Subject: drive kit for powered trolleys

Hello,

We sell running gear from a catalogue to small workshops that build powered trolleys and service robots. They keep asking us for a complete drive: two brushless hub motor wheels, one controller for both, and a twist throttle with switches for direction, three speeds and parking. We expect to sell 3,000 kits a year.

The wheels are 8-inch, 200 mm across the tyre. Each carries 200 kg and must give 50 N m for a few seconds, to pull away on a ramp or over a door sill. From a 36 V battery the pair should give 700 W in runs of an hour or more, and 12 km/h on the level. The motors must also drive backwards and slow the trolley. The work is in yards and workshops with wet floors, so everything gets splashed, and a flat tyre must never stop a shift.

Our customers' forks have two steel plates, 4 to 6 mm thick and 125 mm apart inside, with slots 10.1 mm wide for M14 x 1.5 axle ends. The plates can be drilled if you need it. Handlebars are 22.2 mm. The battery has an XT60 socket, and customers add their own key switch or stop button on two wires. The controller has to fit a space of 180 x 60 x 40 mm, apart from its leads. One spare wheel should serve for either side.

Please keep the whole kit under 11 kg, so that it ships as one parcel that one person can lift. To sell at our catalogue price it may cost us 130 euros at most, ex works. How and where it is made is up to you.

Regards

# The design

**What 200 kg and 50 N m ask of a 200 mm wheel**

Each wheel carries 1,960 N. At a radius of 0.1 m, 50 N m on both wheels push with 1,000 N. With 80 N of rolling drag, that starts 400 kg on a ramp of about 24%. For steady work each wheel has 350 W, which is 14 N m at 240 rpm or 9 N m at 370 rpm. 12 km/h needs 318 rpm.

**Geared or direct**

A direct motor has the fewest parts, but it must make all 50 N m itself. One planetary stage of 4.71:1 at 95% leaves the motor 50 / (4.71 x 0.95) = 11.2 N m. A stator 85 mm across and 24 mm long is sized for that. Torque goes with diameter squared times length. With the air gap pushed out to a radius of 51 mm, about all the shell allows, a direct motor would need 24 x (50 / 11.2) x (42.5 / 51)² = 74 mm of stack. That is over three times the iron and magnet, which works against both 11 kg and 130 euros. The geared motor wins, at the price of some noise.

The planet carrier is keyed to the standing axle, the sun sits on the rotor and the ring gear is screwed into the shell. There is no freewheel, because the kit must reverse and brake through the motor.

**A sun gear that passes over the axle**

The gears are module 1 with 21, 39 and 99 teeth. An 18-tooth sun would give more reduction, but its root is 15.5 mm across and its bore must be 15.4 to clear the 15 mm axle, so no wall is left. With 21 teeth the wall is 1.55 mm under the teeth and 1.4 mm at its thinnest, in the neck beside them.

At 50 N m the ring sees 50 / 0.0495 = 1,010 N, or 337 N a planet. On a tooth 10 mm wide that is 337 / (10 x 1 x 0.39) = 86 MPa at the root. Moulded nylon planets would be cheaper and quieter, but a warm hub with no clutch would strip them. The planets are hardened sintered steel, each on a 608 bearing, and run in grease. A thin sheet holds thrown grease back from the motor.

**An axle that carries, reacts and lets the cable out**

The axle stands still, so the cable never twists. It enters through a 7 mm bore in one end and leaves by a slot beside the stator. A 6202 in each cover carries 980 N. Rated at about 7.7 kN, it lasts (7.7 / 0.98)³ = 485 million turns, over 20,000 h at 370 rpm.

From the middle of a 6 mm fork plate to the bearing is 24 mm, so the axle bends with 23.5 N m. Its weakest section between the bearings is where a circlip groove crosses two opposed keyways. The modulus there is about 181 mm³, which gives 130 MPa. Threefold shock makes it 390, and the drive's shear about 450 in all, so the axle is 42CrMo4, hardened and tempered, which yields at 750 or more. With a notch factor of about 3, a load that comes and goes swings by 3 x 65 = 195 MPa in the groove, under a fatigue limit of some 450. The carrier takes the sun's and the ring's torque together, 61 N m, and two keys share it at about 4 kN each.

The fork must hold 50 N m. A nut at 14 kN gives 14 kN x 0.15 x 9 mm on both faces of the plate, or 38 N m at each end. The carrier sits near one end, which takes most of the torque first, so the flats may settle in that slot before both ends share it. Their pressure in a 4 mm plate has to be worked out, and tried with torque to and fro, before release. The axle's shoulder is only two slivers of some 30 mm² in all, so a hardened washer spreads the nut's force over the plate. A tab washer guards against creep. It needs a 4.5 mm hole in the plate, 15.5 mm from the axle, with a 1.5 mm chamfer for the bend.

**Motor**

Eighteen slots face twenty magnets across a 0.5 mm gap. The winding should give 0.17 N m an ampere, an estimate. So 14 N m take 18.4 A and 50 N m take 66 A. The magnets sit in a steel ring on a die-cast cup, which runs on two 6902 bearings. Three Hall latches in the tooth notches give the rotor's position, and a thermistor lies between two coils.

**A tyre that can't go flat**

An air tyre rides softer but punctures. This one is solid natural rubber, cured in two stages because of its thick section, then stretched over the shell and bonded. The seat is 126 mm across and 49 mm wide, and at 1 MPa the bond holds 19,400 mm² x 63 mm, or 1,200 N m. A worn tyre means a new shell with it.

**One controller, outside the wheels**

Electronics in each hub would save leads, but the windings are the hottest place in the kit. Both channels share one board, 140 x 43.4 mm, in an extruded aluminium case. An aluminium bar under the power transistors takes their heat to the case floor through a silicone pad, squeezed from 1.2 to 1.0 mm. Rubber gaskets and grommets close the ends.

**Throttle**

A magnet on the twist tube passes a linear Hall sensor, so no contact wears. The magnet spans 85 degrees for a twist of 65. An aluminium ring, held on the bar by a set screw, carries the pod and the near end of the tube, whose far end runs on the bar. The three switches slide into the pod's rim. They are splash-proof types, bedded in sealant together with the lid. A thin nitrile rubber lip, glued into the lid, wipes the tube, and a rib walls the set screw's hole off from the pod's inside.

**Processes for 6,000 wheels**

Cost decides here. Shell, covers and rotor cup are die-cast A380, turned where they locate, and the covers also outside for looks. One cover serves both ends, which saves a die. Ring gear, planets and carrier are pressed from powder, so 18,000 planets a year need no tooth cutting. The sun has a flange below its teeth that a hob would hit, so they are shaped, with an 18.2 mm neck where the cutter runs out. Laminations lock together in their die. End plates and the throttle's plastic parts are injection moulded, and the throttle's clamp ring is turned from tube.

Bearings, seals, circlips, keys, magnets, switches and connectors are bought.

**Leads and plugs**

Each motor cable is 6.5 mm across, with three phase cores and six sensor cores. Potting seals and anchors it in the axle. Phases end in 5.5 mm bullets under silicone boots, and sensors in a six-way plug. The signal plugs are sealed types with silicone filling their backs, and a rubber boot slides over the XT60. The kit holds the other half of the key switch's plug, and two caps for the small plug pair that is mated once to teach the controller the phases. The throttle's two plugs have three and four ways, so they can't be swapped. To serve the other side, a wheel is turned round and its direction reversed in the control software.

**Assembly and service**

The wound stator is pressed onto the axle and its cable soldered and potted. The rotor follows, then the sun, the shell with its ring gear, the cable-side cover, the carrier with its planets, and the last cover. With the wheel out of its fork, six screws open the gear side again. All wheel leads unplug.

**Check against the brief**

- Tyre: 200 mm, met. It can't go flat.
- 200 kg a wheel: met for axle and bearings under a straight load. Side loads, the cast shell and covers, and the tyre's set under a standing load are to be tested.
- 50 N m: not shown yet. The 66 A it takes rest on an estimate, and the controller is planned for no more. Bullets of 4 mm, rated 65 A at peak, would stop at 49 N m. Those of 5.5 mm are rated 100 A at peak, enough even for a winding that gives 11.2 / 100 = 0.112 N m an ampere. The motor's torque per ampere is still to be measured; if it is lower, the current limit must rise, and transistors and cable be worked out for that.
- 700 W for an hour: missed in still air at 14 N m. Copper loses 18.4² x 0.085 ohm x 1.4 = 40 W, iron and gears an estimated 24 W, and the winding would settle near 155 °C. The controller is to cut back from 130 °C. The motor needs a longer stack of thinner sheets, and deeper covers to make room for it, worked out to keep the winding below that and the speed at 12 km/h or more, at some cost in mass and money. A heat run must show what moving air gains.
- 12 km/h: met. At 318 rpm the motor turns at 157 rad/s and takes 157 x 0.17 = 27 V, plus about 2 for its current, of the battery's 36. There is room for 14 km/h at 370 rpm.
- Reversing and slowing: the hardware allows both; the control software is still to be written and tested. The speed switch has its three positions, but that software must set the three speeds.
- Fork, handlebar, XT60 and two-wire stop line: they fit, met, once the plates have the tab's hole. Shoulders 120 mm apart and two 2.5 mm washers fill the 125, flats of 10 mm enter the 10.1 slots, and the clamp ring's bore is 22.4 mm. Whether one M3 set screw holds the throttle against a hard twist is to be tested.
- Controller: about 160 x 51 x 32 mm over grommets and screw heads, in a space of 180 x 60 x 40, met.
- Either side: the wheel fits both ways round, met. Its reversed direction depends on the control software.
- Mass: 9.6 kg estimated as drawn. That leaves 1.4 kg for the brakes and the longer motor, so 11 kg isn't shown yet.
- Splashes: wheels, controller, pod and plugs are sealed, to be tested. The 0.4 mm gap round the twist tube would let water into the pod, so the lip closes it. Pressing with an estimated 1 N all round, it drags with 1 N x 0.8 x 14 mm = 0.01 N m, and the spring turns the grip back with 0.15. The 0.1 mm between clamp ring and handlebar has no seal, and the test must show whether water creeps in there.
- 130 euros: not costed. The shared cover, pressed gears and small motor serve it.

Parking is missed. With the key off or the stop line open the trolley coasts. Nothing holds it on a slope, so each wheel needs a brake that springs shut when the parking switch, the key or the stop line cuts its current. Holding 400 kg on the 24% ramp takes 920 N x 0.1 m / 2 = 46 N m at the wheel, and stopping it there takes more; the brake's torque, place, mass and cost have to be worked out.

The brakes and the longer motor aren't in the model that follows yet. Both hold up its release, the brakes first of all. With them in, mass and cost must be counted again.

design.py (build123d, millimetres) builds the pieces and their assembly, and ends with product, the parts list, where each made piece names the folder of its shop programs. Its other words: bodies: what moves as one, the first standing still; joins: how the copies of a body hold; joints: a tree, each at 0 in the pose drawn; stops: copies that meet at the end of a range; couples: gears, screws, belts and cables; springs: their two ends; cables: drawn only; order: each copy with the way it comes from, and how far; show: about six seconds of the product at work; stands: false if it is held, hung or bolted down; mounted: what a wall, door or bench holds; beside: lies by the product; part_of: the larger machine; carries: the load of its use; yearly: how many are made in a year; spec: the ratings, loads, sizes and flows of such a product; drives: what moves each axis. Part 1 of 3:

FILE: design.py
import functools
import math

from build123d import *


# ---- Wheel. z runs along the axle from the middle of the tyre: gears at +z, motor and cable at -z.
TYRE_R, CROWN_R, SHOULDER_R, SHOULDER_Z = 100, 29.25, 82, 27
PITCHES, GROOVE_W, SIPE_W, GROOVE_DEEP = 10, 3.2, 2.4, 1.7
HOOK = [(16, 6.5), (22, 6.6), (27, 7.2), (30.5, 9.5), (38, 19), (46.3, 26.3)]  # tread grooves: degrees round the tyre, z
STEP = [(4.5, 8), (9.5, 14), (15, 19.3), (19, 20.8), (25, 21.6), (30, 23.2), (34, 26.3)]
SIPE = [(19.5, 10), (21.8, 12.5), (23.5, 15)]
SEAT_R, SEAT_Z, FLANGE_R, FLANGE_Z, RIM_Z, SHELL_Z = 63, 24.5, 66, 25.5, 28, 31.5
TYRE_BORE_R = SEAT_R - 1.5  # stretched onto the shell and bonded to it; 1 MPa over the seat holds 1200 N m, or 19 kN sideways
TYRE_BASE = [(TYRE_BORE_R, 13), (73, 8), (76, 0)]  # the thick section is cured in two stages, base ring first
TYRE_RIBS, TYRE_RIB_HIGH, TYRE_RIB_Z = 20, 1.2, 22  # all round the seat, they bite into the tyre
SHELL_IN_R, SHELL_DRAFT, RIB_R, PAD_Z, PAD_HIGH, PAD_W = 59.2, 1.2, 4.6, 9.5, 8, 7.4
SCREWS, SCREW_R, SCREW_TAP, SCREW_DRILL = 6, 58.5, 10, 13
COVER_R, COVER_Z, CONE_R, FACE_R, FACE_Z, BOSS_R, BOSS_Z, SEAL_R = 62, 35, 56.5, 44, 48, 21.5, 52, 13
COVER_WALL, COVER_RIB_Z, SPIGOT_R, SPIGOT_IN_R, SPIGOT_Z, SPOT_D = 4, 40, 55, 51.5, 27, 8
WHEEL_BEARING, ROTOR_BEARING, PLANET_BEARING = (15, 35, 11, 21.4), (15, 28, 7, 19.2), (8, 22, 7, 12.5)  # 6202, 6902, 608: bore, outside, width, inner ring
BEARING_Z, SEAL_Z, SEAL_W, PRESS = 36, 47.5, 4, 0.02
AXLE_END, AXLE_SHOULDER, AXLE_D, THREAD_D, THREAD_PITCH, THREAD_END, FLATS = 95.5, 60, 15, 14, 1.5, 63, 10  # M14 x 1.5 for a 10.1 fork slot
COLLAR_D, COLLAR_Z, STATOR_SEAT_D, ROTOR_Z = 20, -25, 17, -11
# Each seat is larger than the one before it: the seal's track, g6 for the wheel bearings' standing rings and the carrier, k5 under the rotor, a press fit in the stator hub
TRACK_D, JOURNAL_D, ROTOR_SEAT_D, HUB_SEAT_D = AXLE_D - 0.1, AXLE_D - 0.015, AXLE_D + 0.01, STATOR_SEAT_D + 0.04
JOURNAL_END = BEARING_Z + WHEEL_BEARING[2]
CABLE_BORE, BORE_END, CABLE_SLOT_Z, CABLE_SLOT, JACKET_Z, CENTRE_D = 7, -28, -30.5, (9.5, 7.5), -42.5, 4
CLIP_Z, CLIP_GROOVE_D, CLIP_T = (3, 21.9), 14.3, 1  # DIN 471
KEY_W, KEY_L, KEY_DEEP, STATOR_KEY_Z, CARRIER_KEY_Z, CARRIER_KEY_L = 5, 10, 3, -18.5, 29.25, 12  # DIN 6885
CARRIER_WAY_L = CARRIER_KEY_L + KEY_W  # two hardened keys in the carrier's hardened hub bear 63 MPa at 14 N m and 225 at 50
# A fork plate, 4 to 6 thick, goes between axle washer and tab washer; besides its slot it has a 4.5 hole for the tab, 15.5 from the axle.
TAB_WASHER_D, TAB_WASHER_T, TAB_W, TAB_BEND_Y, TAB_BEND_R, TAB_LEG = 25, 2, 4, 12.5, 1.5, 4.5
WASHER_D, WASHER_T, SPRING_WASHER_T = 24, 2.5, 3  # the hardened axle washer spreads the nut's 14 kN from the shoulder to 115 MPa on the plate

MODULE, SUN_TEETH, PLANET_TEETH, RING_TEETH, PLANETS, BACKLASH = 1, 21, 39, 99, 3, 0.08
ORBIT_R = MODULE * (SUN_TEETH + PLANET_TEETH) / 2
RING_Z, RING_W, RING_SCREW_R, LUG_R, SHIELD_T, SHIELD_BORE = 10, 12, 55, 3.5, 0.5, 25
PLANET_Z, PLANET_W, PLANET_LIP, PLANET_LIP_D, PLANET_SEAT_D = 11, 10, 1.5, 19, PLANET_BEARING[1] - PRESS / 2  # hardened: at 50 N m the flanks bear 590 MPa on the sun, and with shock the roots 140
PIN_END_Z, PIN_COLLAR_D, PIN_GROOVE_D, PIN_CLIP_T, PIN_PRESS_D = 10.8, 11, 7.6, 0.8, 8.04
CARRIER_Z, CARRIER_T, CARRIER_D, CARRIER_HUB_D, SHIM_T = 23, 7, 78, 26, 0.5
SUN_Z, SUN_FLANGE_T, SUN_FLANGE_D, SUN_TOP, SUN_BORE, SUN_PILOT, SUN_SCREWS, SUN_SCREW_R = 5, 3, 46, 21.4, 15.4, (23.5, 27.94), 4, 18
SUN_PILOT_Z, SUN_NECK_R = CLIP_Z[0] + 0.05, 9.1  # the neck lets the gear cutter run out
CUP_WEB_Z, CUP_HUB_R, CUP_LIP_Z, CUP_LIP_R, CUP_BOSS_Z, CUP_WINDOW_R, CUP_WINDOW_D, SUN_TAP, SUN_DRILL = 2, 18, -12.5, 12, -4.5, 32, 14, 6, 7.5
STATOR_R, STATOR_BORE_R, YOKE_R, TOOTH_W, TIP_R, SLOT_GAP, SLOTS = 42.5, 24, 28, 5.5, 41, 2.2, 18
SHEET, SHEETS, STACK_Z, STACK_KEY_W, STACK_KEY_DEEP = 0.5, 48, -29, 3, 1.1
STACK = SHEET * SHEETS  # the die locks sheet into sheet and parts the pack at this height, within 0.25
LOCKS, LOCK_R, LOCK_D, LOCK_HIGH, STACK_PRESS = 6, 28, 2, 0.25, 0.08  # pressed on, the pack holds some 120 N m; its key only clocks it
AIR_GAP, MAGNET_T, POLES, MAGNET_ARC, FLUX_R, FLUX_Z = 0.5, 3, 20, 16, 50, -30
FLUX_IN_R = STATOR_R + AIR_GAP + MAGNET_T
FLUX_SEAT_R = FLUX_IN_R + 0.045  # a press fit that carries some 80 N m
HUB_R, HUB_END_Z, HUB_WEB_T, HUB_RIM_R, HUB_SHOULDER_R, HUB_BACK_Z, HUB_FACE_R = 14, -13.5, 3, 21, 25.4, -32, 12
LEAD_W, TIE_X, TIE_EYE_D = 10, 16.8, 3  # the cable's cores are tied down on a saddle of the stator hub
INSULATOR_T, LINER_T, LINER_BEND, GUARD_HIGH, GUARD_R, COIL_R = 1.2, 0.25, 0.5, 4, (25.6, 27.2), (28.8, 39)
PEG_ANGLE, REST_ANGLE, POST_HIGH, THERMISTOR_ANGLE, THERMISTOR_R = 55, 40, 1.5, 30, 36
HALL_ANGLES, HALL_R, HALL_NOTCH, HALL_BOARD_R, HALL_BOARD_ARC, HALL_BOARD_T, HALL_LEG = (-60, 0, 60), 41.7, (1.6, 4.2), (24, 44), 68, 1.2, 1.27
HALL_PAD_R, HALL_PADS = 29.5, range(-40, -9, 6)  # the wires enter from the winding's side, and are soldered and cut on the cover's
LEAD_Z = STACK_Z - INSULATOR_T
HALL_BOARD_Z = LEAD_Z - GUARD_HIGH - POST_HIGH
PEG_R, INSULATOR_R = sum(GUARD_R) / 2, COIL_R[1] + 1.9

# ---- Controller. x runs along the case, z through its ribbed face.
CASE_L, CASE_W, CASE_H, CASE_SIDE, CASE_FLOOR, CASE_R = 143, 48, 28, 2, 2.5, 2.5
PORT_Y, PORT_Z, PORT_D = 21, 10.5, 2.3
DEEP_GROOVE_Y, FINE_GROOVES_Y, SIDE_GROOVES_Z = 11, (14.2, 16.6, 19), (-6, -2, 2, 6)
CAP_W, CAP_H, CAP_T, CAP_SKIRT, CAP_NOTCH = 51, 31, 2.5, 2.8, (1.4, 0.4)
GASKET_T, GASKET_GAP, GASKET_WINDOW, GASKET_HOLE = 1, 0.8, (34, 22), 2.8  # squeezed by a fifth, it also closes round the screws
CAP_X = CASE_L / 2 + GASKET_GAP
WINDOW_W, WINDOW_H, WINDOW_Z, HOOD_HIGH, GROMMET_OUT, GROMMET_FLANGE = 23, 12, 3, 3, 7.5, 1.5
POWER_HOLES = [(4.2 * k, 6) for k in (2, 1, 0, -1, -2)]
SIGNAL_HOLES = [(2.6 * ((count - 1) / 2 - k), z) for count, z in ((8, 2.4), (7, -0.3)) for k in range(count)]
POWER_WIRE, SIGNAL_WIRE, MOTOR_CABLE, THROTTLE_CABLE = 2.6, 1.4, 6.5, 5
PHASE_CORE, SENSOR_CORE = 2.5, 0.8  # 2.5 and 0.14 mm2 under thin FEP, for 200 C; the controller's power leads are 2.5 mm2 too
POWER_GRIP, SIGNAL_GRIP, GROMMET_SQUEEZE = 2.3, 1.2, 0.6  # the grommets seal and hold every wire, and have no spare hole
BAR_L, BAR_W, BAR_T, BAR_Y, PAD_T, BOARD_SCREWS_X, CASE_SCREWS_X = 123, 12, 6, 11.5, 1.2, (-56.5, 0, 56.5), (-32, 32)
BAR_MITRE = 45  # the ends of bar and pad slant away from the soldered ends of the sensor wires
PAD_GAP, SPACER_D = 1, 6  # the board's screws clamp through spacers, which leave the pad squeezed by a sixth
BOARD_L, BOARD_W, BOARD_T = 140, 43.4, 1.6
BAR_Z = CASE_FLOOR - CASE_H / 2
BOARD_Z = BAR_Z + BAR_T + PAD_GAP
BRIDGES_X, PHASE_Y, POWER_HOLE, SIGNAL_HOLE = (45, 30.5, 16), 2.2, 2, 1
PHASE_PADS = {end: [(end * x, PHASE_Y) for x in BRIDGES_X] for end in (-1, 1)}
SIGNAL_PADS = {end: [(x, y - 2) for y, _ in SIGNAL_HOLES[:8]] for end, x in ((-1, -62), (1, 60))}
SENSOR_PADS = {end: pads[:6] for end, pads in SIGNAL_PADS.items()}
KEY_PADS, LEARN_PADS, THROTTLE_PADS = SIGNAL_PADS[-1][6:], SIGNAL_PADS[1][6:], [(63.5, y - 2) for y, _ in SIGNAL_HOLES[8:]]
BATTERY_PADS = [(-49, -10.8), (-56.5, -10.8)]

# ---- Throttle. z runs along the handlebar toward the grip, y is up, the switches face -x.
POD_R, POD_L, POD_WALL, POD_DRAFT, LID_L = 23.5, 22.5, 2, 1, 4
TOP_ANGLE, SPEED_FACE, BUTTON_FACE, HEAD_FOOT, BLOCK_FOOT, BLOCK_BACK, BLOCK_Z = 163, 18, 16.5, -37, -56, 12, 5
TAIL, SPOUT_L, SPOUT_R, SPOUT_ROOT_R = (18, -23), 9, 5, 6.4
STRIPPED_Z = 2  # the cable keeps its jacket well past the cord grip
POD_SEAM, POD_RECESS = [(-13.5, -12.5), (-8, -19.5), (3, -25.5)], (5, -22.5)
POD_SCREWS, LID_SPIGOT = [(-10.9, 16.4), (5, -30), (4, -49)], 1.5
POD_LIP_R, POD_LIP_T = 16, 1  # a soft lip, glued into the lid, wipes the twist tube
BAR_BORE, CLAMP_D, CLAMP_L, CLAMP_BOSS_L = 22.4, 28.4, 21.8, 8  # for a 22.2 handlebar
CLAMP_WAIST_D, CLAMP_NOSE_D, CLAMP_NOSE_L = 27.4, 24.3, 7  # the waist clears the wound spring, and the twist tube runs on the nose
SET_SCREW_D, SET_SCREW_Z, CLAMP_SEAT_D, CLAMP_BOSS_R = 3, 5, CLAMP_D - 0.08, 17.4  # the screw's tail pins the pod to the ring
ROCKER, BUTTON, SWITCH_DEEP, BEZEL = (19, 13), (12, 8.5), 6, 1.5
SPEED_Y, BUTTON_Y = -25, -45.5
TUBE_Z, TUBE_FLANGE_R, TUBE_FLANGE_T, TUBE_END, TUBE_R, TUBE_END_R, TUBE_WALL = 22, 15.5, 2.3, 128, 14.1, 13.1, 1.8
TUBE_RIB_Z, TUBE_RIB_HIGH, BARB_Z, BARB_HIGH = (60, 112), 0.5, (116, 121), 0.7  # four ribs drive the grip, and the barb keeps it on
SENSOR_ANGLE, TWIST, THROTTLE_MAGNET_T, MAGNET_SPARE = 22, 65, 1.4, 10  # the magnet runs on past the sensor at both ends of the twist
ARM_R, ARM_Z, LUG_ARC = (16.6, 17.9), 16.5, 6
ARM_ANGLES = (SENSOR_ANGLE - TWIST - MAGNET_SPARE - LUG_ARC, SENSOR_ANGLE + MAGNET_SPARE + LUG_ARC)
STOP_R, STOP_TOP, REST_STOP_Z, REST_STOP_ARC, FULL_STOP_ARC = (16.9, 19.3), 21.8, 19, 50, 21  # walls that bear a hand's 5 N m edge on
SPRING_R, SPRING_WIRE, SPRING_TURNS, SPRING_PITCH, SPRING_Z, SPRING_BEND, SPRING_ANGLE, SPRING_SET = 15.6, 1.4, 3.75, 2.4, 10.5, 2.1, 80, 80
SPRING_FOOT_Z, SPRING_TIP_Z = 4, 24.1  # 1.8 N mm a degree: 0.15 to 0.27 N m at the grip
GRIP_Z, GRIP_END, GRIP_R, GRIP_FLANGE_R, GRIP_BAND_Z, GRIP_STRETCH = 27, 132, 15.8, 18, 43, 0.3

# ---- Where everything lies
WHEEL_TURN, AXLE_TURN, STATOR_TURN = -4, -20, 80
WHEEL_CENTRES = [(0, 0, TYRE_R), (-40, 241, TYRE_R)]
CONTROLLER = Pos(132, 185, 52.7) * Rot(0, 0, 122) * Rot(0, -32, 0)
THROTTLE = Pos(93, 338, 58.9) * Rot(0, 0, 146) * Rot(8, 0, 0) * Rot(0, 18, 0) * Rot(90, 0, 0)

UP = (Align.CENTER, Align.CENTER, Align.MIN)
DOWN = (Align.CENTER, Align.CENTER, Align.MAX)


def polar(r, angle):
    return r * math.cos(math.radians(angle)), r * math.sin(math.radians(angle))


def lean(length, angle):
    """What a wall of that length gives way at that draft."""
    return length * math.tan(math.radians(angle))


def turned(points):
    """A body of revolution about z from its (r, z) corners; a third number rounds that corner."""
    with BuildPart() as body:
        with BuildSketch(Plane.XZ) as section:
            Polygon(*[p[:2] for p in points], align=None)
            for r, z, radius in [p for p in points if len(p) > 2]:
                fillet(section.vertices().sort_by_distance((r, z, 0))[0], radius)
        revolve(axis=Axis.Z)
    return body.part


def rounded(corners):
    """A face from its (x, y, corner radius) corners."""
    with BuildSketch() as face:
        Polygon(*[p[:2] for p in corners], align=None)
        for x, y, radius in corners:
            fillet(face.vertices().sort_by_distance((x, y, 0))[0], radius)
    return face.sketch


def sector(r0, r1, a0, a1):
    """A part of a ring, as a face."""
    with BuildSketch() as part:
        with BuildLine():
            ThreePointArc(polar(r0, a0), polar(r0, (a0 + a1) / 2), polar(r0, a1))
            Line(polar(r0, a1), polar(r1, a1))
            ThreePointArc(polar(r1, a1), polar(r1, (a0 + a1) / 2), polar(r1, a0))
            Line(polar(r1, a0), polar(r0, a0))
        make_face()
    return part.sketch


def drafted_sector(r0, r1, a0, a1, foot, top, grow):
    """A curved wall with these sizes at z = top, which is thicker all round by grow at z = foot."""
    turn = math.degrees(2 * grow / (r0 + r1))
    with BuildPart() as wall:
        for z, face in ((top, sector(r0, r1, a0, a1)), (foot, sector(r0 - grow, r1 + grow, a0 - turn, a1 + turn))):
            with BuildSketch(Plane.XY.offset(z)):
                add(face)
        loft(ruled=True)
    return wall.part


def tapped(d, core, thread, depth):
    """A blind tapped hole that goes down from z = 0."""
    return turned([(0, 0), (d / 2, 0), (d / 2, -thread), (core / 2, -thread), (core / 2, -depth), (0, -depth - 0.3 * core)])


def gear(teeth, foot, root, tip, thin, crest=0):
    """A 20 degree involute outline with a tooth on +x; the flanks begin at the radius foot, thin comes off each tooth, and crest rounds its top."""
    pitch = MODULE * teeth / 2
    involute = lambda r: math.tan(a := math.acos(min(1, pitch * math.cos(math.radians(20)) / r))) - a
    half = lambda r: math.degrees((math.pi * MODULE / 2 - thin) / (2 * pitch) + involute(pitch) - involute(r))
    middle, step, edges = foot + 0.4 * (tip - foot), 360 / teeth, []
    for a in [step * k for k in range(teeth)]:
        for arc in ([(r, a - half(r)) for r in (foot, middle, tip)], [(tip, a - half(tip)), (tip + crest, a), (tip, a + half(tip))],
                    [(r, a + half(r)) for r in (tip, middle, foot)], [(foot, a + half(foot)), (root, a + step / 2), (foot, a + step - half(foot))]):
            edges.append(Edge.make_three_point_arc(*[polar(*p) for p in arc]))
    return Face(Wire(edges))


# ================================================================ tyre, shell and covers

def on_crown(angle, slope):
    """The plane that touches the tread at an angle round the tyre and a slope from its middle."""
    out, z = polar(CROWN_R, slope)
    return Plane((*polar(TYRE_R - CROWN_R + out, angle), z), x_dir=(*polar(1, angle + 90), 0), z_dir=(*polar(out, angle), z))


def tread_groove(path, width):
    """A groove with sloping walls, lofted along its line on the unrolled tread."""
    way = Edge.make_spline([(math.radians(a) * TYRE_R, math.asin(z / CROWN_R) * CROWN_R) for a, z in path])
    spot = lambda t: on_crown(math.degrees((way @ t).X / TYRE_R), math.degrees((way @ t).Y / CROWN_R))
    count = max(4, round(way.length / 2.5))
    with BuildPart() as groove:
        for t in [k / count for k in range(count + 1)]:
            here, ahead = spot(t), spot(min(t + 0.01, 1)).origin - spot(max(t - 0.01, 0)).origin
            with BuildSketch(Plane(here.origin, x_dir=here.z_dir.cross(ahead), z_dir=ahead)):
                Polygon((-width / 2 - 0.3, 0.5), (1 - width / 2, -GROOVE_DEEP), (width / 2 - 1, -GROOVE_DEEP), (width / 2 + 0.3, 0.5), align=None)
        loft()
    return groove.part


def tyre_pitch():
    """One pitch of one side of the tyre: sidewall ribs, two grooves, a sipe and the hatched patch."""
    side = [(SHOULDER_R, SHOULDER_Z), (81.5, 27.5), (79, 27.5), (78.5, 26.7), (68.5, 26.7), (68, 27.2), (FLANGE_R + 0.7, 27.2), (FLANGE_R, FLANGE_Z), (TYRE_BORE_R, SEAT_Z)]
    grooves = [tread_groove(HOOK, GROOVE_W), tread_groove(STEP, GROOVE_W), tread_groove(SIPE, SIPE_W)]
    pits = [(8 + 2 * k + row % 2, row) for row in range(6) for k in range(14)]
    with BuildPart() as pitch:
        with BuildSketch(Plane.XZ):
            with BuildLine():
                Polyline(*side, *TYRE_BASE, (TYRE_R, 0))
                RadiusArc(side[0], (TYRE_R, 0), CROWN_R)
            make_face()
        revolve(axis=Axis.Z, revolution_arc=360 / PITCHES)
        add([*grooves, grooves[0].rotate(Axis.Z, -360 / PITCHES)], mode=Mode.SUBTRACT)
        with Locations(*[on_crown(a, 51 + 2.6 * row).offset(-0.3) for a, row in pits if 8.5 + 0.8 * row < a < min(18 + 6 * row, 26 + row)]):
            Wedge(2.1, 0.9, 2.1, 1.05, 1.05, 1.05, 1.05, rotation=(-90, 45, 0), mode=Mode.SUBTRACT)
    return pitch.part


@functools.cache
def make_tyre():
    near = Compound([f for f in tyre_pitch().faces() if f.area < 50 or f.geom_type != GeomType.PLANE or f.center().Z > SEAT_Z])
    far = mirror(near, Plane.XY).rotate(Axis.Z, 180 / PITCHES)
    return Solid(Shell([face for side in (near, far) for k in range(PITCHES) for face in side.rotate(Axis.Z, 360 * k / PITCHES, transform=True).faces()]))


def make_tyre_base():
    with BuildPart() as base:
        add(turned([*TYRE_BASE, *[(r, -z) for r, z in TYRE_BASE[1::-1]]]))
    return base.part


def shell_casting(stock=0):
    """The barrel with its tyre ribs, six screw ribs and six ring gear pads; stock lies on its end faces and rims."""
    end = SHELL_Z + stock
    rim = [(SEAT_R, SEAT_Z, 1), (FLANGE_R + stock, FLANGE_Z + stock / 3), (FLANGE_R + stock, RIM_Z + stock / 2), (COVER_R + 0.5 + stock / 2, end)]
    with BuildPart() as shell:
        add(turned([*rim, (SHELL_IN_R + lean(end - PAD_Z, SHELL_DRAFT), end), (SHELL_IN_R, PAD_Z), (SHELL_IN_R + lean(end + PAD_Z, SHELL_DRAFT), -end), *[(r, -z, *radius) for r, z, *radius in rim[::-1]]]))
        rib = turned([(0, -end), (RIB_R - lean(end + PAD_Z, 1), -end), (RIB_R, PAD_Z), (RIB_R - lean(end - PAD_Z, 1), end), (0, end)])
        with PolarLocations(SCREW_R, SCREWS):
            add(rib.split(Plane.YZ.offset(2.5), keep=Keep.BOTTOM))
        fillet(shell.edges().filter_by(GeomType.BSPLINE), 1)
        with BuildSketch():
            with PolarLocations(SEAT_R - 0.3, TYRE_RIBS):
                Trapezoid(2 * TYRE_RIB_HIGH + 1.4, TYRE_RIB_HIGH + 0.3, 45, rotation=-90, align=(Align.CENTER, Align.MIN))
        extrude(amount=TYRE_RIB_Z, both=True)
        with BuildSketch(Plane.XY.offset(PAD_Z)):
            with PolarLocations(RING_SCREW_R + 3.2, SCREWS, 30):
                RectangleRounded(PAD_W + 6.4, PAD_W, 3)
        pads = extrude(amount=-PAD_HIGH, taper=3, mode=Mode.PRIVATE)
        add(pads & Cylinder(SEAT_R - 1, 2 * end, mode=Mode.PRIVATE))
    return shell.part


def make_shell():
    casting, hole = shell_casting(), tapped(4, 3.3, SCREW_TAP, SCREW_DRILL)
    seats = [turned([(0, side * floor), (SPIGOT_R, side * floor), (SPIGOT_R, side * (SHELL_Z - 0.5)), (SPIGOT_R + 0.5, side * SHELL_Z), (0, side * SHELL_Z)]) for side, floor in ((1, PAD_Z + 0.2), (-1, SPIGOT_Z - 1))]
    with BuildPart() as shell:
        add(casting)
        add(seats, mode=Mode.SUBTRACT)
        with Locations(Pos(0, 0, SHELL_Z), Pos(0, 0, -SHELL_Z) * Rot(180, 0, 0)):
            with PolarLocations(SCREW_R, SCREWS):
                add(hole, mode=Mode.SUBTRACT)
        with PolarLocations(RING_SCREW_R, SCREWS, 30):
            Cylinder(1.5, 2 * PAD_Z, mode=Mode.SUBTRACT)
    return shell.part


COVER_OUTSIDE = [(SEAL_R - PRESS, BOSS_Z - 0.4), (SEAL_R + 0.4, BOSS_Z), (BOSS_R - 0.8, BOSS_Z), (BOSS_R, BOSS_Z - 0.8), (BOSS_R, FACE_Z + 1), (BOSS_R + 1, FACE_Z),
                 (FACE_R, FACE_Z), (CONE_R, COVER_Z), (COVER_R - 0.7, COVER_Z), (COVER_R, COVER_Z - 0.7), (COVER_R, SHELL_Z)]
COVER_INSIDE = [(SPIGOT_IN_R, SPIGOT_Z), (SPIGOT_IN_R - 0.5, COVER_Z, 2), (FACE_R - 1.6, FACE_Z - COVER_WALL, 3), (BOSS_R + 0.4, FACE_Z - COVER_WALL, 1.5), (BOSS_R - 0.2, BEARING_Z)]


def cover_ribs():
    with BuildPart() as ribs:
        with BuildSketch(Plane.XY.offset(FACE_Z - COVER_WALL + 0.5)):
            with PolarLocations(34.5, SCREWS, 30):
                Rectangle(28, 3)
        extrude(amount=COVER_RIB_Z - FACE_Z + COVER_WALL - 0.5, taper=4)
        add(turned([(0, COVER_RIB_Z), (CONE_R - 7, COVER_RIB_Z), (FACE_R - 2.5, FACE_Z), (0, FACE_Z)]), mode=Mode.INTERSECT)
    return ribs.part


def make_cover():
    seat, top, spigot = WHEEL_BEARING[1] / 2 - PRESS / 2, BEARING_Z + WHEEL_BEARING[2], SPIGOT_R - 0.02
    with BuildPart() as cover:
        add(turned([*COVER_OUTSIDE, (spigot, SHELL_Z), (spigot, SPIGOT_Z + 0.5), (spigot - 0.5, SPIGOT_Z), *COVER_INSIDE,
                    (seat + 0.5, BEARING_Z), (seat, BEARING_Z + 0.5), (seat, top), (SEAL_R - PRESS, top)]))
        add(cover_ribs())
        with Locations((0, 0, COVER_Z)):
            with PolarLocations(SCREW_R, SCREWS):
                Cylinder(SPOT_D / 2, 10, align=UP, mode=Mode.SUBTRACT)
                Cylinder(4.5 / 2, 10, mode=Mode.SUBTRACT)
    return cover.part


# ================================================================ axle and gears

def make_axle():
    track, r, rotor, thread, seat, collar, groove = [d / 2 for d in (TRACK_D, JOURNAL_D, ROTOR_SEAT_D, THREAD_D, HUB_SEAT_D, COLLAR_D, CLIP_GROOVE_D)]
    stub = [(r, JOURNAL_END - 0.3), (track, JOURNAL_END), (track, AXLE_SHOULDER - 0.2), (track - 0.2, AXLE_SHOULDER), (thread, AXLE_SHOULDER), (thread, AXLE_END - 1), (thread - 1, AXLE_END)]
    grooves = [p for before, z in zip((rotor, r), CLIP_Z) for p in ((before, z), (groove, z), (groove, z + CLIP_T + 0.1), (r, z + CLIP_T + 0.1))]
    with BuildPart() as axle:
        add(turned([(CABLE_BORE / 2 + 0.5, -AXLE_END), *[(x, -z) for x, z in stub[::-1]], (r, -BEARING_Z), (collar, -BEARING_Z), (collar, COLLAR_Z), (seat, COLLAR_Z),
                    (seat, ROTOR_Z - 0.4), (seat - 0.4, ROTOR_Z), (rotor, ROTOR_Z), *grooves, *stub, (CENTRE_D / 2, AXLE_END), (0, AXLE_END - CENTRE_D / 2 / lean(1, 30)),
                    (0, BORE_END + lean(CABLE_BORE / 2, 20)), (CABLE_BORE / 2, BORE_END), (CABLE_BORE / 2, 0.5 - AXLE_END)]))
        with Locations(*[(x * (FLATS / 2 + 5), 0, z * (AXLE_SHOULDER + 20)) for x in (-1, 1) for z in (-1, 1)]):
            Box(10, 20, 40, mode=Mode.SUBTRACT)
        for side, floor, z, size in ((1, AXLE_D / 2 - KEY_DEEP, CARRIER_KEY_Z, (CARRIER_WAY_L, KEY_W)), (-1, AXLE_D / 2 - KEY_DEEP, CARRIER_KEY_Z, (CARRIER_WAY_L, KEY_W)),
                                     (-1, STATOR_SEAT_D / 2 - KEY_DEEP, STATOR_KEY_Z, (KEY_L, KEY_W)), (1, 0, CABLE_SLOT_Z, CABLE_SLOT)):
            with BuildSketch(Plane((side * floor, 0, z), x_dir=(0, 0, 1), z_dir=(side, 0, 0))):
                SlotOverall(*size)
            extrude(amount=COLLAR_D, mode=Mode.SUBTRACT)
    return axle.part


def flatted_hole():
    with BuildSketch() as hole:
        Circle(THREAD_D / 2 + 0.1)
        Rectangle(FLATS + 0.2, 2 * THREAD_D, mode=Mode.INTERSECT)
    return hole.sketch


def make_axle_washer():
    with BuildPart() as washer:
        with BuildSketch():
            Circle(WASHER_D / 2)
            add(flatted_hole(), mode=Mode.SUBTRACT)
        extrude(amount=WASHER_T)
    return washer.part


def make_tab_washer():
    with BuildPart() as washer:
        with BuildSketch():
            Circle(TAB_WASHER_D / 2)
            Rectangle(TAB_W, TAB_BEND_Y + 0.5, align=(Align.CENTER, Align.MAX))
            add(flatted_hole(), mode=Mode.SUBTRACT)
        extrude(amount=TAB_WASHER_T)
        with BuildSketch(Plane.YZ):
            with Locations((-TAB_BEND_Y - 0.5, -TAB_BEND_R)):
                add(sector(TAB_BEND_R, TAB_BEND_R + TAB_WASHER_T, 90, 180))
            with Locations((-TAB_BEND_Y - 0.5 - TAB_BEND_R, -TAB_BEND_R)):
                Rectangle(TAB_WASHER_T, TAB_LEG, align=(Align.MAX, Align.MAX))
        extrude(amount=TAB_W / 2, both=True)
    return washer.part


def ring_outline(r):
    """The ring gear's and the shield's outside: a disc with six screw lugs."""
    with BuildSketch() as outline:
        Circle(r)
        with PolarLocations(RING_SCREW_R - 1.5, SCREWS, 30):
            SlotCenterToCenter(3, 2 * LUG_R)
    return outline.sketch


def make_ring_gear():
    pitch = MODULE * RING_TEETH / 2
    with BuildPart() as ring:
        with BuildSketch():
            add(ring_outline(SPIGOT_R - 0.04))
            with PolarLocations(RING_SCREW_R, SCREWS, 30):
                Circle(3.4 / 2, mode=Mode.SUBTRACT)
            add(gear(RING_TEETH, pitch - 0.85, pitch - 0.9, pitch + 1.1, -BACKLASH / 2, 0.2), mode=Mode.SUBTRACT)
        extrude(amount=RING_W)
    return ring.part


def make_grease_shield():
    with BuildPart() as shield:
        with BuildSketch():
            add(ring_outline(SPIGOT_R - 1.5))
            Circle(SHIELD_BORE / 2, mode=Mode.SUBTRACT)
            with PolarLocations(RING_SCREW_R, SCREWS, 30):
                Circle(3.4 / 2, mode=Mode.SUBTRACT)
        extrude(amount=SHIELD_T)
    return shield.part


def make_planet(stock=0):
    pitch, seat = MODULE * PLANET_TEETH / 2, PLANET_SEAT_D / 2
    mouth = [(seat - stock, PLANET_W)] if stock else [(seat, PLANET_W - 0.5), (seat + 0.5, PLANET_W)]
    with BuildPart() as planet:
        with BuildSketch():
            add(gear(PLANET_TEETH, pitch - 0.95, pitch - 1.25, pitch + 1, BACKLASH))
        extrude(amount=PLANET_W)
        add(turned([(0, 0), (PLANET_LIP_D / 2, 0), (PLANET_LIP_D / 2, PLANET_LIP + stock), (seat - stock, PLANET_LIP + stock), *mouth, (0, PLANET_W)]), mode=Mode.SUBTRACT)
    return planet.part


PLANET_BEARING_Z = PLANET_Z + PLANET_LIP
PIN_COLLAR_Z = PLANET_BEARING_Z + PLANET_BEARING[2]


def make_planet_pin():
    r, groove, top = PLANET_BEARING[0] / 2, PLANET_BEARING_Z - PIN_CLIP_T - 0.1, CARRIER_Z + CARRIER_T
    with BuildPart() as pin:
        add(turned([(0, PIN_END_Z), (r - 0.3, PIN_END_Z), (r, PIN_END_Z + 0.3), (r, groove), (PIN_GROOVE_D / 2, groove), (PIN_GROOVE_D / 2, PLANET_BEARING_Z), (r, PLANET_BEARING_Z),
                    (r, PIN_COLLAR_Z), (PIN_COLLAR_D / 2, PIN_COLLAR_Z), (PIN_COLLAR_D / 2, CARRIER_Z), (PIN_PRESS_D / 2, CARRIER_Z), (PIN_PRESS_D / 2, top - 0.6), (r - 0.3, top), (0, top)]))
    return pin.part


CARRIER_L, CARRIER_BORE = BEARING_Z - SHIM_T - CARRIER_Z, AXLE_D


def carrier_blank(stock=0):
    """The carrier as pressed; stock stays in the holes that are reamed or ground."""
    with BuildPart() as carrier:
        add(turned([(0, 0), (CARRIER_D / 2, 0), (CARRIER_D / 2, CARRIER_T), (CARRIER_HUB_D / 2, CARRIER_T, 0.8), (CARRIER_HUB_D / 2, CARRIER_L), (0, CARRIER_L)]))
        with BuildSketch():
            Circle(CARRIER_BORE / 2 - stock)
            RectangleRounded(AXLE_D + 4.6, KEY_W, 0.25)
            with PolarLocations(ORBIT_R, PLANETS):
                Circle(PLANET_BEARING[0] / 2 - stock)
            with PolarLocations(26, PLANETS, 60):
                Circle(7)
        extrude(amount=CARRIER_L, mode=Mode.SUBTRACT)
    return carrier.part


def make_carrier():
    with BuildPart() as carrier:
        add(carrier_blank())
    return carrier.part


def make_sun_gear():
    pitch, inner, outer, top = MODULE * SUN_TEETH / 2, SUN_PILOT[0] / 2, SUN_PILOT[1] / 2, SUN_Z + SUN_FLANGE_T
    with BuildPart() as sun:
        add(turned([(0, SUN_Z), (inner, SUN_Z), (inner, SUN_PILOT_Z), (outer - 0.3, SUN_PILOT_Z), (outer, SUN_PILOT_Z + 0.3), (outer, SUN_Z), (SUN_FLANGE_D / 2, SUN_Z), (SUN_FLANGE_D / 2, top),
                    (SUN_NECK_R, top), (SUN_NECK_R, PLANET_Z), (0, PLANET_Z)]))
        with BuildSketch(Plane.XY.offset(PLANET_Z)):
            add(gear(SUN_TEETH, pitch - 0.62, pitch - 1.25, pitch + 1, BACKLASH))
        extrude(amount=SUN_TOP - PLANET_Z)
        Hole(SUN_BORE / 2)
        with Locations((0, 0, top)):
            with PolarLocations(SUN_SCREW_R, SUN_SCREWS, 45):
                CounterSinkHole(3.4 / 2, 6.72 / 2, counter_sink_angle=90)
    return sun.part


# ================================================================ motor

CUP_INSIDE = [(STATOR_R + 1, STACK_Z + STACK), (STATOR_R + 0.6, CUP_WEB_Z, 1.5), (CUP_HUB_R, CUP_WEB_Z, 1), (CUP_HUB_R - 0.6, CUP_LIP_Z)]


def cup_bosses():
    with BuildPart() as bosses:
        with Locations((0, 0, CUP_BOSS_Z)):
            with PolarLocations(SUN_SCREW_R, SUN_SCREWS, 45):
                Cone(3, 3.4, CUP_WEB_Z + 1 - CUP_BOSS_Z, align=UP)
    return bosses.part


def cup_windows():
    with BuildPart() as windows:
        with Locations((0, 0, CUP_WEB_Z)):
            with PolarLocations(CUP_WINDOW_R, 8):
                Cone(CUP_WINDOW_D / 2, CUP_WINDOW_D / 2 + 0.4, 4, align=UP)
    return windows.part


def make_rotor_cup():
    seat, spigot, end, hole = ROTOR_BEARING[1] / 2 - PRESS / 2, FLUX_SEAT_R, STACK_Z + STACK, tapped(3, 2.5, SUN_TAP, SUN_DRILL)
    with BuildPart() as cup:
        add(turned([(CUP_LIP_R, CUP_LIP_Z), (CUP_LIP_R, ROTOR_Z), (seat, ROTOR_Z), (seat, SUN_Z - 0.4), (seat + 0.4, SUN_Z), (FLUX_R - 0.5, SUN_Z), (FLUX_R, SUN_Z - 0.5), (FLUX_R, CUP_WEB_Z),
                    (spigot, CUP_WEB_Z), (spigot, end + 0.6), (spigot - 0.4, end), *CUP_INSIDE]))
        add(cup_bosses())
        add(cup_windows(), mode=Mode.SUBTRACT)
        with Locations((0, 0, SUN_Z)):
            with PolarLocations(SUN_SCREW_R, SUN_SCREWS, 45):
                add(hole, mode=Mode.SUBTRACT)
    return cup.part


def make_flux_ring():
    with BuildPart() as ring:
        Cylinder(FLUX_R, CUP_WEB_Z - FLUX_Z, align=UP)
        Hole(FLUX_IN_R)
        chamfer(ring.edges().filter_by(GeomType.CIRCLE), 0.4)
    return ring.part


def stator_hub_casting(stock=0):
    """Boss, web and rim, with a saddle, two tie eyes and a notch for the cable's cores; stock lies in the bore, on the rim and on the faces that locate."""
    end, web, bore = STACK_Z + STACK, COLLAR_Z + HUB_WEB_T, STATOR_SEAT_D / 2 - stock
    eye = turned([(0, COLLAR_Z), (TIE_EYE_D / 2 + 0.1, COLLAR_Z), (TIE_EYE_D / 2, COLLAR_Z + 1), (TIE_EYE_D / 2 + 0.2, web + 0.5), (0, web + 0.5)])
    with BuildPart() as hub:
        add(turned([(bore, COLLAR_Z - stock), (HUB_FACE_R - 0.6, COLLAR_Z - stock), (HUB_FACE_R - 0.2, COLLAR_Z), (HUB_RIM_R - 0.2, COLLAR_Z, 1), (HUB_RIM_R + 0.1, HUB_BACK_Z), (HUB_SHOULDER_R + 0.8 * stock, HUB_BACK_Z), (HUB_SHOULDER_R + stock, STACK_Z + stock),
                    (STATOR_BORE_R + 1.6 * stock, STACK_Z + stock), (STATOR_BORE_R + 0.7 * stock, end), (HUB_RIM_R + 0.3, end), (HUB_RIM_R - 0.3, web, 1),
                    (HUB_R + 0.4, web, 1), (HUB_R - 0.1, HUB_END_Z), (bore - 0.9 * stock, HUB_END_Z)]))
        with BuildSketch(Plane.XY.offset(end)):
            with Locations(polar(STATOR_BORE_R + 1.5, STATOR_TURN)):
                Rectangle(3 + 2 * STACK_KEY_DEEP + 0.9, STACK_KEY_W + 0.9, rotation=STATOR_TURN)
        extrude(amount=-STACK, taper=1, mode=Mode.SUBTRACT)
        with BuildSketch(Plane.XY.offset(LEAD_Z)):
            with Locations((TIE_X, 0)):
                RectangleRounded(2.4, LEAD_W - 3.8, 1)
        extrude(amount=COLLAR_Z - LEAD_Z, taper=-3)
        with BuildSketch(Plane.XY.offset(LEAD_Z)):
            with Locations((STATOR_BORE_R, 0)):
                Rectangle(10, LEAD_W)
        extrude(amount=HUB_BACK_Z - LEAD_Z, taper=-15, mode=Mode.SUBTRACT)
        with Locations(*[(TIE_X, side * (LEAD_W / 2 + 0.4)) for side in (-1, 1)]):
            add(eye, mode=Mode.SUBTRACT)
    return hub.part


def make_stator_hub():
    bore, end = STATOR_SEAT_D / 2, STACK_Z + STACK
    with BuildPart() as hub:
        add(stator_hub_casting())
        add(turned([(0, COLLAR_Z), (bore + 0.5, COLLAR_Z), (bore, COLLAR_Z + 0.5), (0, COLLAR_Z + 0.5)]), mode=Mode.SUBTRACT)
        add(turned([(STATOR_BORE_R - 0.5, end), (STATOR_BORE_R, end - 0.5), (STATOR_BORE_R, end)]), mode=Mode.SUBTRACT)
        Box(bore + 2.3, KEY_W, -2 * COLLAR_Z, align=(Align.MAX, Align.CENTER, Align.CENTER), mode=Mode.SUBTRACT)
    return hub.part


def slot_corners(tips=True):
    """A winding slot about +x as (x, y, corner radius), with or without the tooth tips that close it."""
    flank = lambda r: tuple(Vector(r, -TOOTH_W / 2).rotate(Axis.Z, 180 / SLOTS))[:2]
    mouth = [(*flank(TIP_R - 1.3), 0.5), (TIP_R, SLOT_GAP / 2, 0.3), (STATOR_R + 1, SLOT_GAP / 2, 0.3)] if tips else [(*flank(STATOR_R), 0.3)]
    side = [(*flank(YOKE_R), 0.6), *mouth]
    return [*[(x, -y, r) for x, y, r in side], *side[::-1]]


def slots(corners):
    slot = rounded(corners)
    with BuildSketch() as pattern:
        with PolarLocations(0, SLOTS, 180 / SLOTS):
            add(slot)
    return pattern.sketch


def make_lamination():
    with BuildPart() as lamination:
        with BuildSketch():
            Circle(STATOR_R)
            Circle(STATOR_BORE_R - STACK_PRESS / 2, mode=Mode.SUBTRACT)
            with Locations((STATOR_BORE_R, 0)):
                Rectangle(2 * STACK_KEY_DEEP, STACK_KEY_W)
            add(slots(slot_corners()), mode=Mode.SUBTRACT)
            with Locations(*[Rot(0, 0, a) * Pos(STATOR_R, 0) for a in HALL_ANGLES]):
                Rectangle(2 * HALL_NOTCH[0], HALL_NOTCH[1], mode=Mode.SUBTRACT)
        extrude(amount=SHEET)
        with PolarLocations(LOCK_R, LOCKS):
            Cylinder(LOCK_D / 2, SHEET + LOCK_HIGH, align=UP)
            Cylinder(LOCK_D / 2, LOCK_HIGH, align=UP, mode=Mode.SUBTRACT)
    return lamination.part


LINER_L = STACK + 2 * INSULATOR_T


def make_slot_liner():
    """Folded film that lines a slot from one insulator's face to the other's, and tucks under the tooth tips."""
    corners = slot_corners()
    with BuildSketch() as outside:
        add(rounded([(x, y, LINER_BEND + LINER_T) for x, y, _ in corners[:3] + corners[-3:]]))
    with BuildSketch() as inside:
        add(outside.sketch)
        offset(amount=-LINER_T)
    with BuildPart() as liner:
        with BuildSketch():
            add(outside.sketch)
            add(inside.sketch, mode=Mode.SUBTRACT)
            with Locations((TIP_R, 0)):
                Rectangle(4, SLOT_GAP + 1, mode=Mode.SUBTRACT)
        extrude(amount=LINER_L)
    return liner.part


def end_plate():
    """It lies on the stack at z = 0, and its guards keep the coils on the teeth."""
    top = INSULATOR_T + GUARD_HIGH
    with BuildPart() as guard:
        with BuildSketch(Plane.XY.offset(INSULATOR_T)):
            Rectangle(1.3, TOOTH_W - 1.4)
        extrude(amount=GUARD_HIGH, taper=1)
    with BuildPart() as plate:
        add(turned([(GUARD_R[0], 0), (INSULATOR_R, 0), (INSULATOR_R, INSULATOR_T), (GUARD_R[1], INSULATOR_T), (GUARD_R[1] - 0.08, top), (GUARD_R[0] + 0.1, top)]))
        with BuildSketch():
            add(slots(slot_corners(tips=False)))
        extrude(amount=INSULATOR_T, mode=Mode.SUBTRACT)
        with PolarLocations(COIL_R[1] + 0.9, SLOTS):
            add(guard.part)
    return plate.part


def make_insulator():
    """The gear side's end plate sits on the last sheet's pegs; its guards stay 1.8 from the rotor cup."""
    with BuildPart() as insulator:
        add(end_plate())
        with PolarLocations(LOCK_R, LOCKS):
            Cylinder(LOCK_D / 2 + 0.05, LOCK_HIGH + 0.05, align=UP, mode=Mode.SUBTRACT)
    return insulator.part


def make_board_insulator():
    """The cable side's end plate holds the Hall board clear of the coils on four posts, and lets the phase cores through its guard."""
    top = INSULATOR_T + GUARD_HIGH
    with BuildPart() as insulator:
        add(end_plate())
        with BuildSketch(Plane.XY.offset(top)):
            with Locations(*[Rot(0, 0, side * a) * Pos(r, 0) for r, a in ((PEG_R - 0.05, PEG_ANGLE), (COIL_R[1] + 0.9, REST_ANGLE)) for side in (-1, 1)]):
                Rectangle(1.1, 3.6)
        extrude(amount=POST_HIGH)
        with Locations(*[(*polar(PEG_R, a), top) for a in (-PEG_ANGLE, PEG_ANGLE)]):
            Cylinder(0.65, POST_HIGH + HALL_BOARD_T + 0.3, align=UP)
        with BuildSketch(Plane.XY.offset(INSULATOR_T)):
            with Locations(Rot(0, 0, STATOR_TURN) * Pos(PEG_R, 0)):
                Rectangle(5, LEAD_W)
        extrude(amount=GUARD_HIGH, taper=-2, mode=Mode.SUBTRACT)
    return insulator.part


def make_winding():
    """Eighteen coils and the ring of links between them, about the middle of the stack."""
    window = (TOOTH_W + 2 * LINER_T + 0.1, LINER_L + 0.1)
    with BuildPart() as coil:
        for r in COIL_R:
            with BuildSketch(Plane.YZ.offset(r)):
                wide = 2 * lean(r, 180 / SLOTS) - 0.3
                RectangleRounded(wide, window[1] + 2 * GUARD_HIGH - 0.8, 0.35 * wide)
        loft(ruled=True)
        Box(2 * STATOR_R, *window, mode=Mode.SUBTRACT)
    back = -window[1] / 2
    with BuildPart() as winding:
        with PolarLocations(0, SLOTS):
            add(coil.part)
        add(turned([(GUARD_R[1] + 0.1, back - 0.6), (COIL_R[0] + 1, back - 0.6), (COIL_R[0] + 1, back - 3.2), (GUARD_R[1] + 0.1, back - 3.2)]))
    return winding.part


HALL_LEGS = [[tuple(Vector(HALL_R, k * HALL_LEG).rotate(Axis.Z, a))[:2] for k in (-1, 0, 1)] for a in HALL_ANGLES]
THERMISTOR_LEGS = [polar(THERMISTOR_R + side * HALL_LEG / 2, -THERMISTOR_ANGLE) for side in (-1, 1)]


def make_hall_board():
    with BuildPart() as board:
        with BuildSketch():
            add(sector(*HALL_BOARD_R, -HALL_BOARD_ARC, HALL_BOARD_ARC))
            with Locations(*[polar(PEG_R, a) for a in (-PEG_ANGLE, PEG_ANGLE)]):
                Circle(0.75, mode=Mode.SUBTRACT)
            with Locations(*[polar(HALL_PAD_R, -a) for a in HALL_PADS]):
                Circle(0.4, mode=Mode.SUBTRACT)
            with Locations(*[leg for legs in HALL_LEGS for leg in legs], *THERMISTOR_LEGS):
                Circle(0.35, mode=Mode.SUBTRACT)
        extrude(amount=HALL_BOARD_T)
    return board.part


# ================================================================ controller

PORTS = [(y * PORT_Y, z * PORT_Z) for y in (-1, 1) for z in (-1, 1)]


def case_section():
    """The extrusion: cooling grooves outside; screw ports and board slots inside."""
    inside = CASE_W / 2 - CASE_SIDE
    with BuildSketch() as section:
        RectangleRounded(CASE_W, CASE_H, CASE_R)
        Rectangle(2 * inside, CASE_H - 2 * CASE_FLOOR, mode=Mode.SUBTRACT)
        with Locations(*[(y * (PORT_Y - 0.3), z * (PORT_Z - 0.3)) for y in (-1, 1) for z in (-1, 1)]):
            RectangleRounded(4.6, 4.8, 1.2)
        with Locations(*[(side * inside, z) for side in (-1, 1) for z in (BOARD_Z - 0.85, BOARD_Z + BOARD_T + 0.85)]):
            RectangleRounded(2.6, 1.2, 0.4)
        with Locations(*PORTS):
            Circle(PORT_D / 2, mode=Mode.SUBTRACT)
        with Locations(*[(y - math.copysign(2, y), z - math.copysign(0.3, z)) for y, z in PORTS]):
            Rectangle(3, 1.1, mode=Mode.SUBTRACT)
        with Locations(*[(y * DEEP_GROOVE_Y, z * CASE_H / 2) for y in (-1, 1) for z in (-1, 1)]):
            RectangleRounded(1.8, 2.2, 0.5, mode=Mode.SUBTRACT)
        with Locations(*[(y * at, z * CASE_H / 2) for at in FINE_GROOVES_Y for y in (-1, 1) for z in (-1, 1)], *[(y * CASE_W / 2, z) for y in (-1, 1) for z in SIDE_GROOVES_Z]):
            Circle(0.6, mode=Mode.SUBTRACT)
    return section.sketch


def make_case():
    section = case_section()
    with BuildPart() as case:
        with BuildSketch(Plane.YZ):
            add(section)
        extrude(amount=CASE_L / 2, both=True)
        with Locations(*[(x, BAR_Y, BAR_Z) for x in CASE_SCREWS_X]):
            Cylinder(3.4 / 2, CASE_FLOOR, align=DOWN, mode=Mode.SUBTRACT)
    return case.part


def make_end_cap():
    """z = 0 lies on the gasket; x is across the case. The case's deep grooves run on over its rim."""
    with BuildPart() as cap:
        with BuildSketch(Plane.XY.offset(-CAP_SKIRT)):
            RectangleRounded(CAP_W + 0.2, CAP_H + 0.2, CASE_R + 1)
        extrude(amount=CAP_SKIRT + CAP_T, taper=1)
        fillet(cap.faces().sort_by(Axis.Z)[-1].edges(), 0.6)
        with BuildSketch(Plane.XY.offset(-CAP_SKIRT)):
            with GridLocations(2 * DEEP_GROOVE_Y, CAP_H + 0.2, 2, 2):
                Rectangle(CAP_NOTCH[0], 2 * CAP_NOTCH[1])
        extrude(amount=CAP_SKIRT + CAP_T, taper=-1, mode=Mode.SUBTRACT)
        with BuildSketch():
            RectangleRounded(CASE_W + 0.3, CASE_H + 0.3, CASE_R)
        extrude(amount=-CAP_SKIRT, mode=Mode.SUBTRACT)
        with BuildSketch(Plane.XY.offset(CAP_T)):
            with Locations((0, WINDOW_Z + WINDOW_H / 2 - 0.7)):
                RectangleRounded(WINDOW_W + 6, 6.6, 0.6)
            with Locations((0, WINDOW_Z)):
                RectangleRounded(WINDOW_W + 1.2, WINDOW_H + 0.8, 1.5, mode=Mode.SUBTRACT)
        extrude(amount=HOOD_HIGH, taper=2)
        with BuildSketch():
            with Locations((0, WINDOW_Z)):
                RectangleRounded(WINDOW_W, WINDOW_H, 1.5)
            with Locations(*PORTS):
                Circle(3.2 / 2)
        extrude(amount=CAP_T, mode=Mode.SUBTRACT)
    return cap.part

def make_cap_gasket():
    with BuildPart() as gasket:
        with BuildSketch():
            RectangleRounded(CASE_W, CASE_H, CASE_R)
            RectangleRounded(*GASKET_WINDOW, 2, mode=Mode.SUBTRACT)
            with Locations(*PORTS):
                Circle(GASKET_HOLE / 2, mode=Mode.SUBTRACT)
        extrude(amount=GASKET_T)
    return gasket.part


def grommet_for(power_holes, signal_holes):
    with BuildPart() as grommet:
        with BuildSketch():
            with Locations((0, WINDOW_Z)):
                RectangleRounded(WINDOW_W + 3, WINDOW_H + 3, 2)
        extrude(amount=-GROMMET_FLANGE)
        with BuildSketch():
            with Locations((0, WINDOW_Z)):
                RectangleRounded(WINDOW_W + GROMMET_SQUEEZE, WINDOW_H + GROMMET_SQUEEZE, 1.8)
        extrude(amount=GROMMET_OUT)
        with Locations(*[(y + 2.1, WINDOW_Z + side * (WINDOW_H / 2 + 0.1), GROMMET_OUT) for y, _ in POWER_HOLES[1:] for side in (-1, 1)]):
            Box(1.4, 2.6, GROMMET_OUT - CAP_T - 0.5, align=DOWN, mode=Mode.SUBTRACT)
        with Locations(*power_holes):
            Hole(POWER_GRIP / 2)
        with Locations(*signal_holes):
            Hole(SIGNAL_GRIP / 2)
    return grommet.part


def make_supply_grommet():
    return grommet_for(POWER_HOLES, SIGNAL_HOLES[:8])


def make_throttle_grommet():
    return grommet_for(POWER_HOLES[:3], SIGNAL_HOLES)


def bar_outline(length):
    """Mitred at both ends, with its short side toward the board's wire holes; the length is that of its middle line."""
    with BuildSketch() as outline:
        Trapezoid(length + lean(BAR_W, BAR_MITRE), BAR_W, 90 - BAR_MITRE, rotation=180)
    return outline.sketch


def make_heat_bar():
    with BuildPart() as bar:
        extrude(bar_outline(BAR_L), amount=BAR_T)
        with Locations(*[(x, 0) for x in BOARD_SCREWS_X + CASE_SCREWS_X]):
            Hole(1.5)
    return bar.part


def make_thermal_pad():
    with BuildPart() as pad:
        extrude(bar_outline(BAR_L + 2), amount=PAD_T)
        with Locations(*[(x, 0) for x in BOARD_SCREWS_X]):
            Hole(SPACER_D / 2 + 0.3)
    return pad.part


def make_controller_board():
    with BuildPart() as board:
        with BuildSketch():
            Rectangle(BOARD_L, BOARD_W)
            with Locations(*[(x, BAR_Y) for x in BOARD_SCREWS_X]):
                Circle(3.2 / 2, mode=Mode.SUBTRACT)
            with Locations(*PHASE_PADS[-1], *PHASE_PADS[1], *BATTERY_PADS):
                Circle(POWER_HOLE / 2, mode=Mode.SUBTRACT)
            with Locations(*SENSOR_PADS[-1], *SENSOR_PADS[1], *KEY_PADS, *THROTTLE_PADS, *LEARN_PADS):
                Circle(SIGNAL_HOLE / 2, mode=Mode.SUBTRACT)
        extrude(amount=BOARD_T)
    return board.part


# ================================================================ throttle

def on_top_face(y):
    """Where the slanted face of the direction switch passes the height y."""
    out = polar(1, TOP_ANGLE)
    return (POD_R - y * out[1]) / out[0], y


POD_HEAD = [(-SPEED_FACE, HEAD_FOOT, 4), (13, HEAD_FOOT, 6), (29.5, -28.5, 8), (POD_R, -8, 20), (POD_R, POD_R, POD_R - 0.1), (*on_top_face(POD_R), 7.5), (*on_top_face(-6), 3.2), (-SPEED_FACE, -15.4, 2)]
POD_BLOCK = [(-BUTTON_FACE, BLOCK_FOOT, 3.6), (BLOCK_BACK, BLOCK_FOOT, 3.6), (BLOCK_BACK, HEAD_FOOT + 9, 3.6), (-BUTTON_FACE, HEAD_FOOT + 9, 3.6)]


def pod_body(wall=0):
    """The pod's outside, or with a wall the room in it."""
    solids = []
    for outline, floor in ((rounded(POD_HEAD), 0), (rounded(POD_BLOCK), BLOCK_Z)):
        with BuildPart() as lobe:
            with BuildSketch(Plane.XY.offset(POD_L)):
                add(outline)
                if wall:
                    offset(amount=-wall)
            extrude(amount=floor + wall - POD_L, taper=POD_DRAFT)
            fillet(lobe.faces().sort_by(Axis.Z)[0].edges(), 0.6 if wall else 2.4)
        solids.append(lobe.part)
    spout = turned([(0, wall + 1), (SPOUT_ROOT_R - wall, wall + 1), (SPOUT_ROOT_R - wall, 0), (SPOUT_R - wall * 0.85, -SPOUT_L + wall), (0, -SPOUT_L + wall)])
    with BuildPart() as body:
        add(solids)
        with Locations(TAIL):
            add(spout)
        if not wall:
            with BuildSketch():
                SlotArc(Edge.make_three_point_arc(*POD_SEAM), 1)
            extrude(amount=0.4, mode=Mode.SUBTRACT)
            with Locations(POD_RECESS):
                Box(3.5, 7, 0.8, align=UP, mode=Mode.SUBTRACT)
    return body.part


def switch_place(angle, face, along, size_z, upright):
    """Where a switch sits on the pod's drafted wall, against the lid."""
    z = POD_L - 0.15 - size_z / 2
    out = Vector(*polar(1, angle), -lean(1, POD_DRAFT)).normalized()
    across = Vector(*polar(1, angle + 90))
    origin = Vector(*polar(face - lean(POD_L - z, POD_DRAFT), angle), z) + across * along
    return Plane(origin, x_dir=across if upright else out.cross(across), z_dir=out).location


ROCKER_PLACES = [switch_place(TOP_ANGLE, POD_R, 0, ROCKER[1], True), switch_place(180, SPEED_FACE, -SPEED_Y, ROCKER[0], False)]
BUTTON_PLACE = switch_place(180, BUTTON_FACE, -BUTTON_Y, BUTTON[0], False)
SPRING_FOOT = tuple(Vector(SPRING_R, -SPRING_BEND).rotate(Axis.Z, SPRING_ANGLE))[:2]
SPRING_TIP = tuple(Vector(SPRING_R, SPRING_BEND).rotate(Axis.Z, SPRING_ANGLE + 360 * SPRING_TURNS))[:2]


def pod_notches():
    """The switches slide into these from the rim."""
    with BuildPart() as notches:
        for angle, face, along, (wide, deep) in ((TOP_ANGLE, POD_R, 0, ROCKER), (180, SPEED_FACE, -SPEED_Y, ROCKER[::-1]), (180, BUTTON_FACE, -BUTTON_Y, BUTTON[::-1])):
            with BuildSketch(Plane.XY.offset(POD_L)):
                with Locations(Rot(0, 0, angle) * Pos(face - 1, along)):
                    Rectangle(5, wide + 0.1 + 2 * lean(deep, 0.6))
            extrude(amount=-deep - 0.25, taper=0.6)
    return notches.part


def make_pod(stock=0):
    outside, room, full = pod_body(), pod_body(POD_WALL), ARM_ANGLES[1] + TWIST
    stop = drafted_sector(*STOP_R, full, full + FULL_STOP_ARC, 1, STOP_TOP, 0.22)
    brace = drafted_sector(STOP_R[0] + 1, POD_R - 0.9, full + 0.1, full + 7, 1.5, STOP_TOP - 0.2, 0.22)
    with BuildPart() as pod:
        add(outside)
        add(room, mode=Mode.SUBTRACT)
        add(pod_notches(), mode=Mode.SUBTRACT)
        with Locations((0, 0, 1)):
            Cone(CLAMP_BOSS_R + 0.1, CLAMP_BOSS_R - 0.1, CLAMP_BOSS_L - 1, align=UP)
            with Locations(SPRING_FOOT):
                Cone(2.4, 2.2, CLAMP_BOSS_L - 1, align=UP)
        add([stop, brace])
        for at, foot in zip(POD_SCREWS, (1.8, 1, BLOCK_Z + 1)):
            with Locations((*at, foot)):
                Cone(2.6, 2.3, POD_L - foot, align=UP)
            with Locations((*at, POD_L)):
                Cone(0.82, 0.92, 8.5, align=DOWN, mode=Mode.SUBTRACT)
        with BuildSketch(Plane.XY.offset(1.9)):
            with Locations(*[Rot(0, 0, SENSOR_ANGLE) * Pos(POD_R - 2.5, side * 2.9) for side in (-1, 1)]):
                Rectangle(2, 1.7)
        extrude(amount=20, taper=0.6)
        with BuildSketch(Plane.XY.offset(1)):  # a rib that walls the set screw's way off from the room
            with Locations((19.3, 0)):
                Rectangle(5.8, 6)
        extrude(amount=6.8, taper=0.6)
        with Locations((*SPRING_FOOT, SPRING_FOOT_Z - 0.3)):
            Cone(SPRING_WIRE / 2 + 0.06, SPRING_WIRE / 2 + 0.12, 5, align=UP, mode=Mode.SUBTRACT)
        add(turned([(0, 0), (CLAMP_SEAT_D / 2 - stock, 0), (CLAMP_SEAT_D / 2 - stock / 2, CLAMP_BOSS_L), (0, CLAMP_BOSS_L)]), mode=Mode.SUBTRACT)
        with Locations((*TAIL, -SPOUT_L)):
            Cylinder(SPOUT_R - 1.8, 3, align=UP, mode=Mode.SUBTRACT)
        add(set_screw_way(), mode=Mode.SUBTRACT)
    return pod.part


def set_screw_way(length=POD_R):
    return turned([(0, 0), (SET_SCREW_D / 2 + 0.1, 0), (SET_SCREW_D / 2 + 0.1 + lean(length, 0.6), length), (0, length)]).moved(Pos(CLAMP_D / 2 - 1, 0, SET_SCREW_Z) * Rot(0, 90, 0))
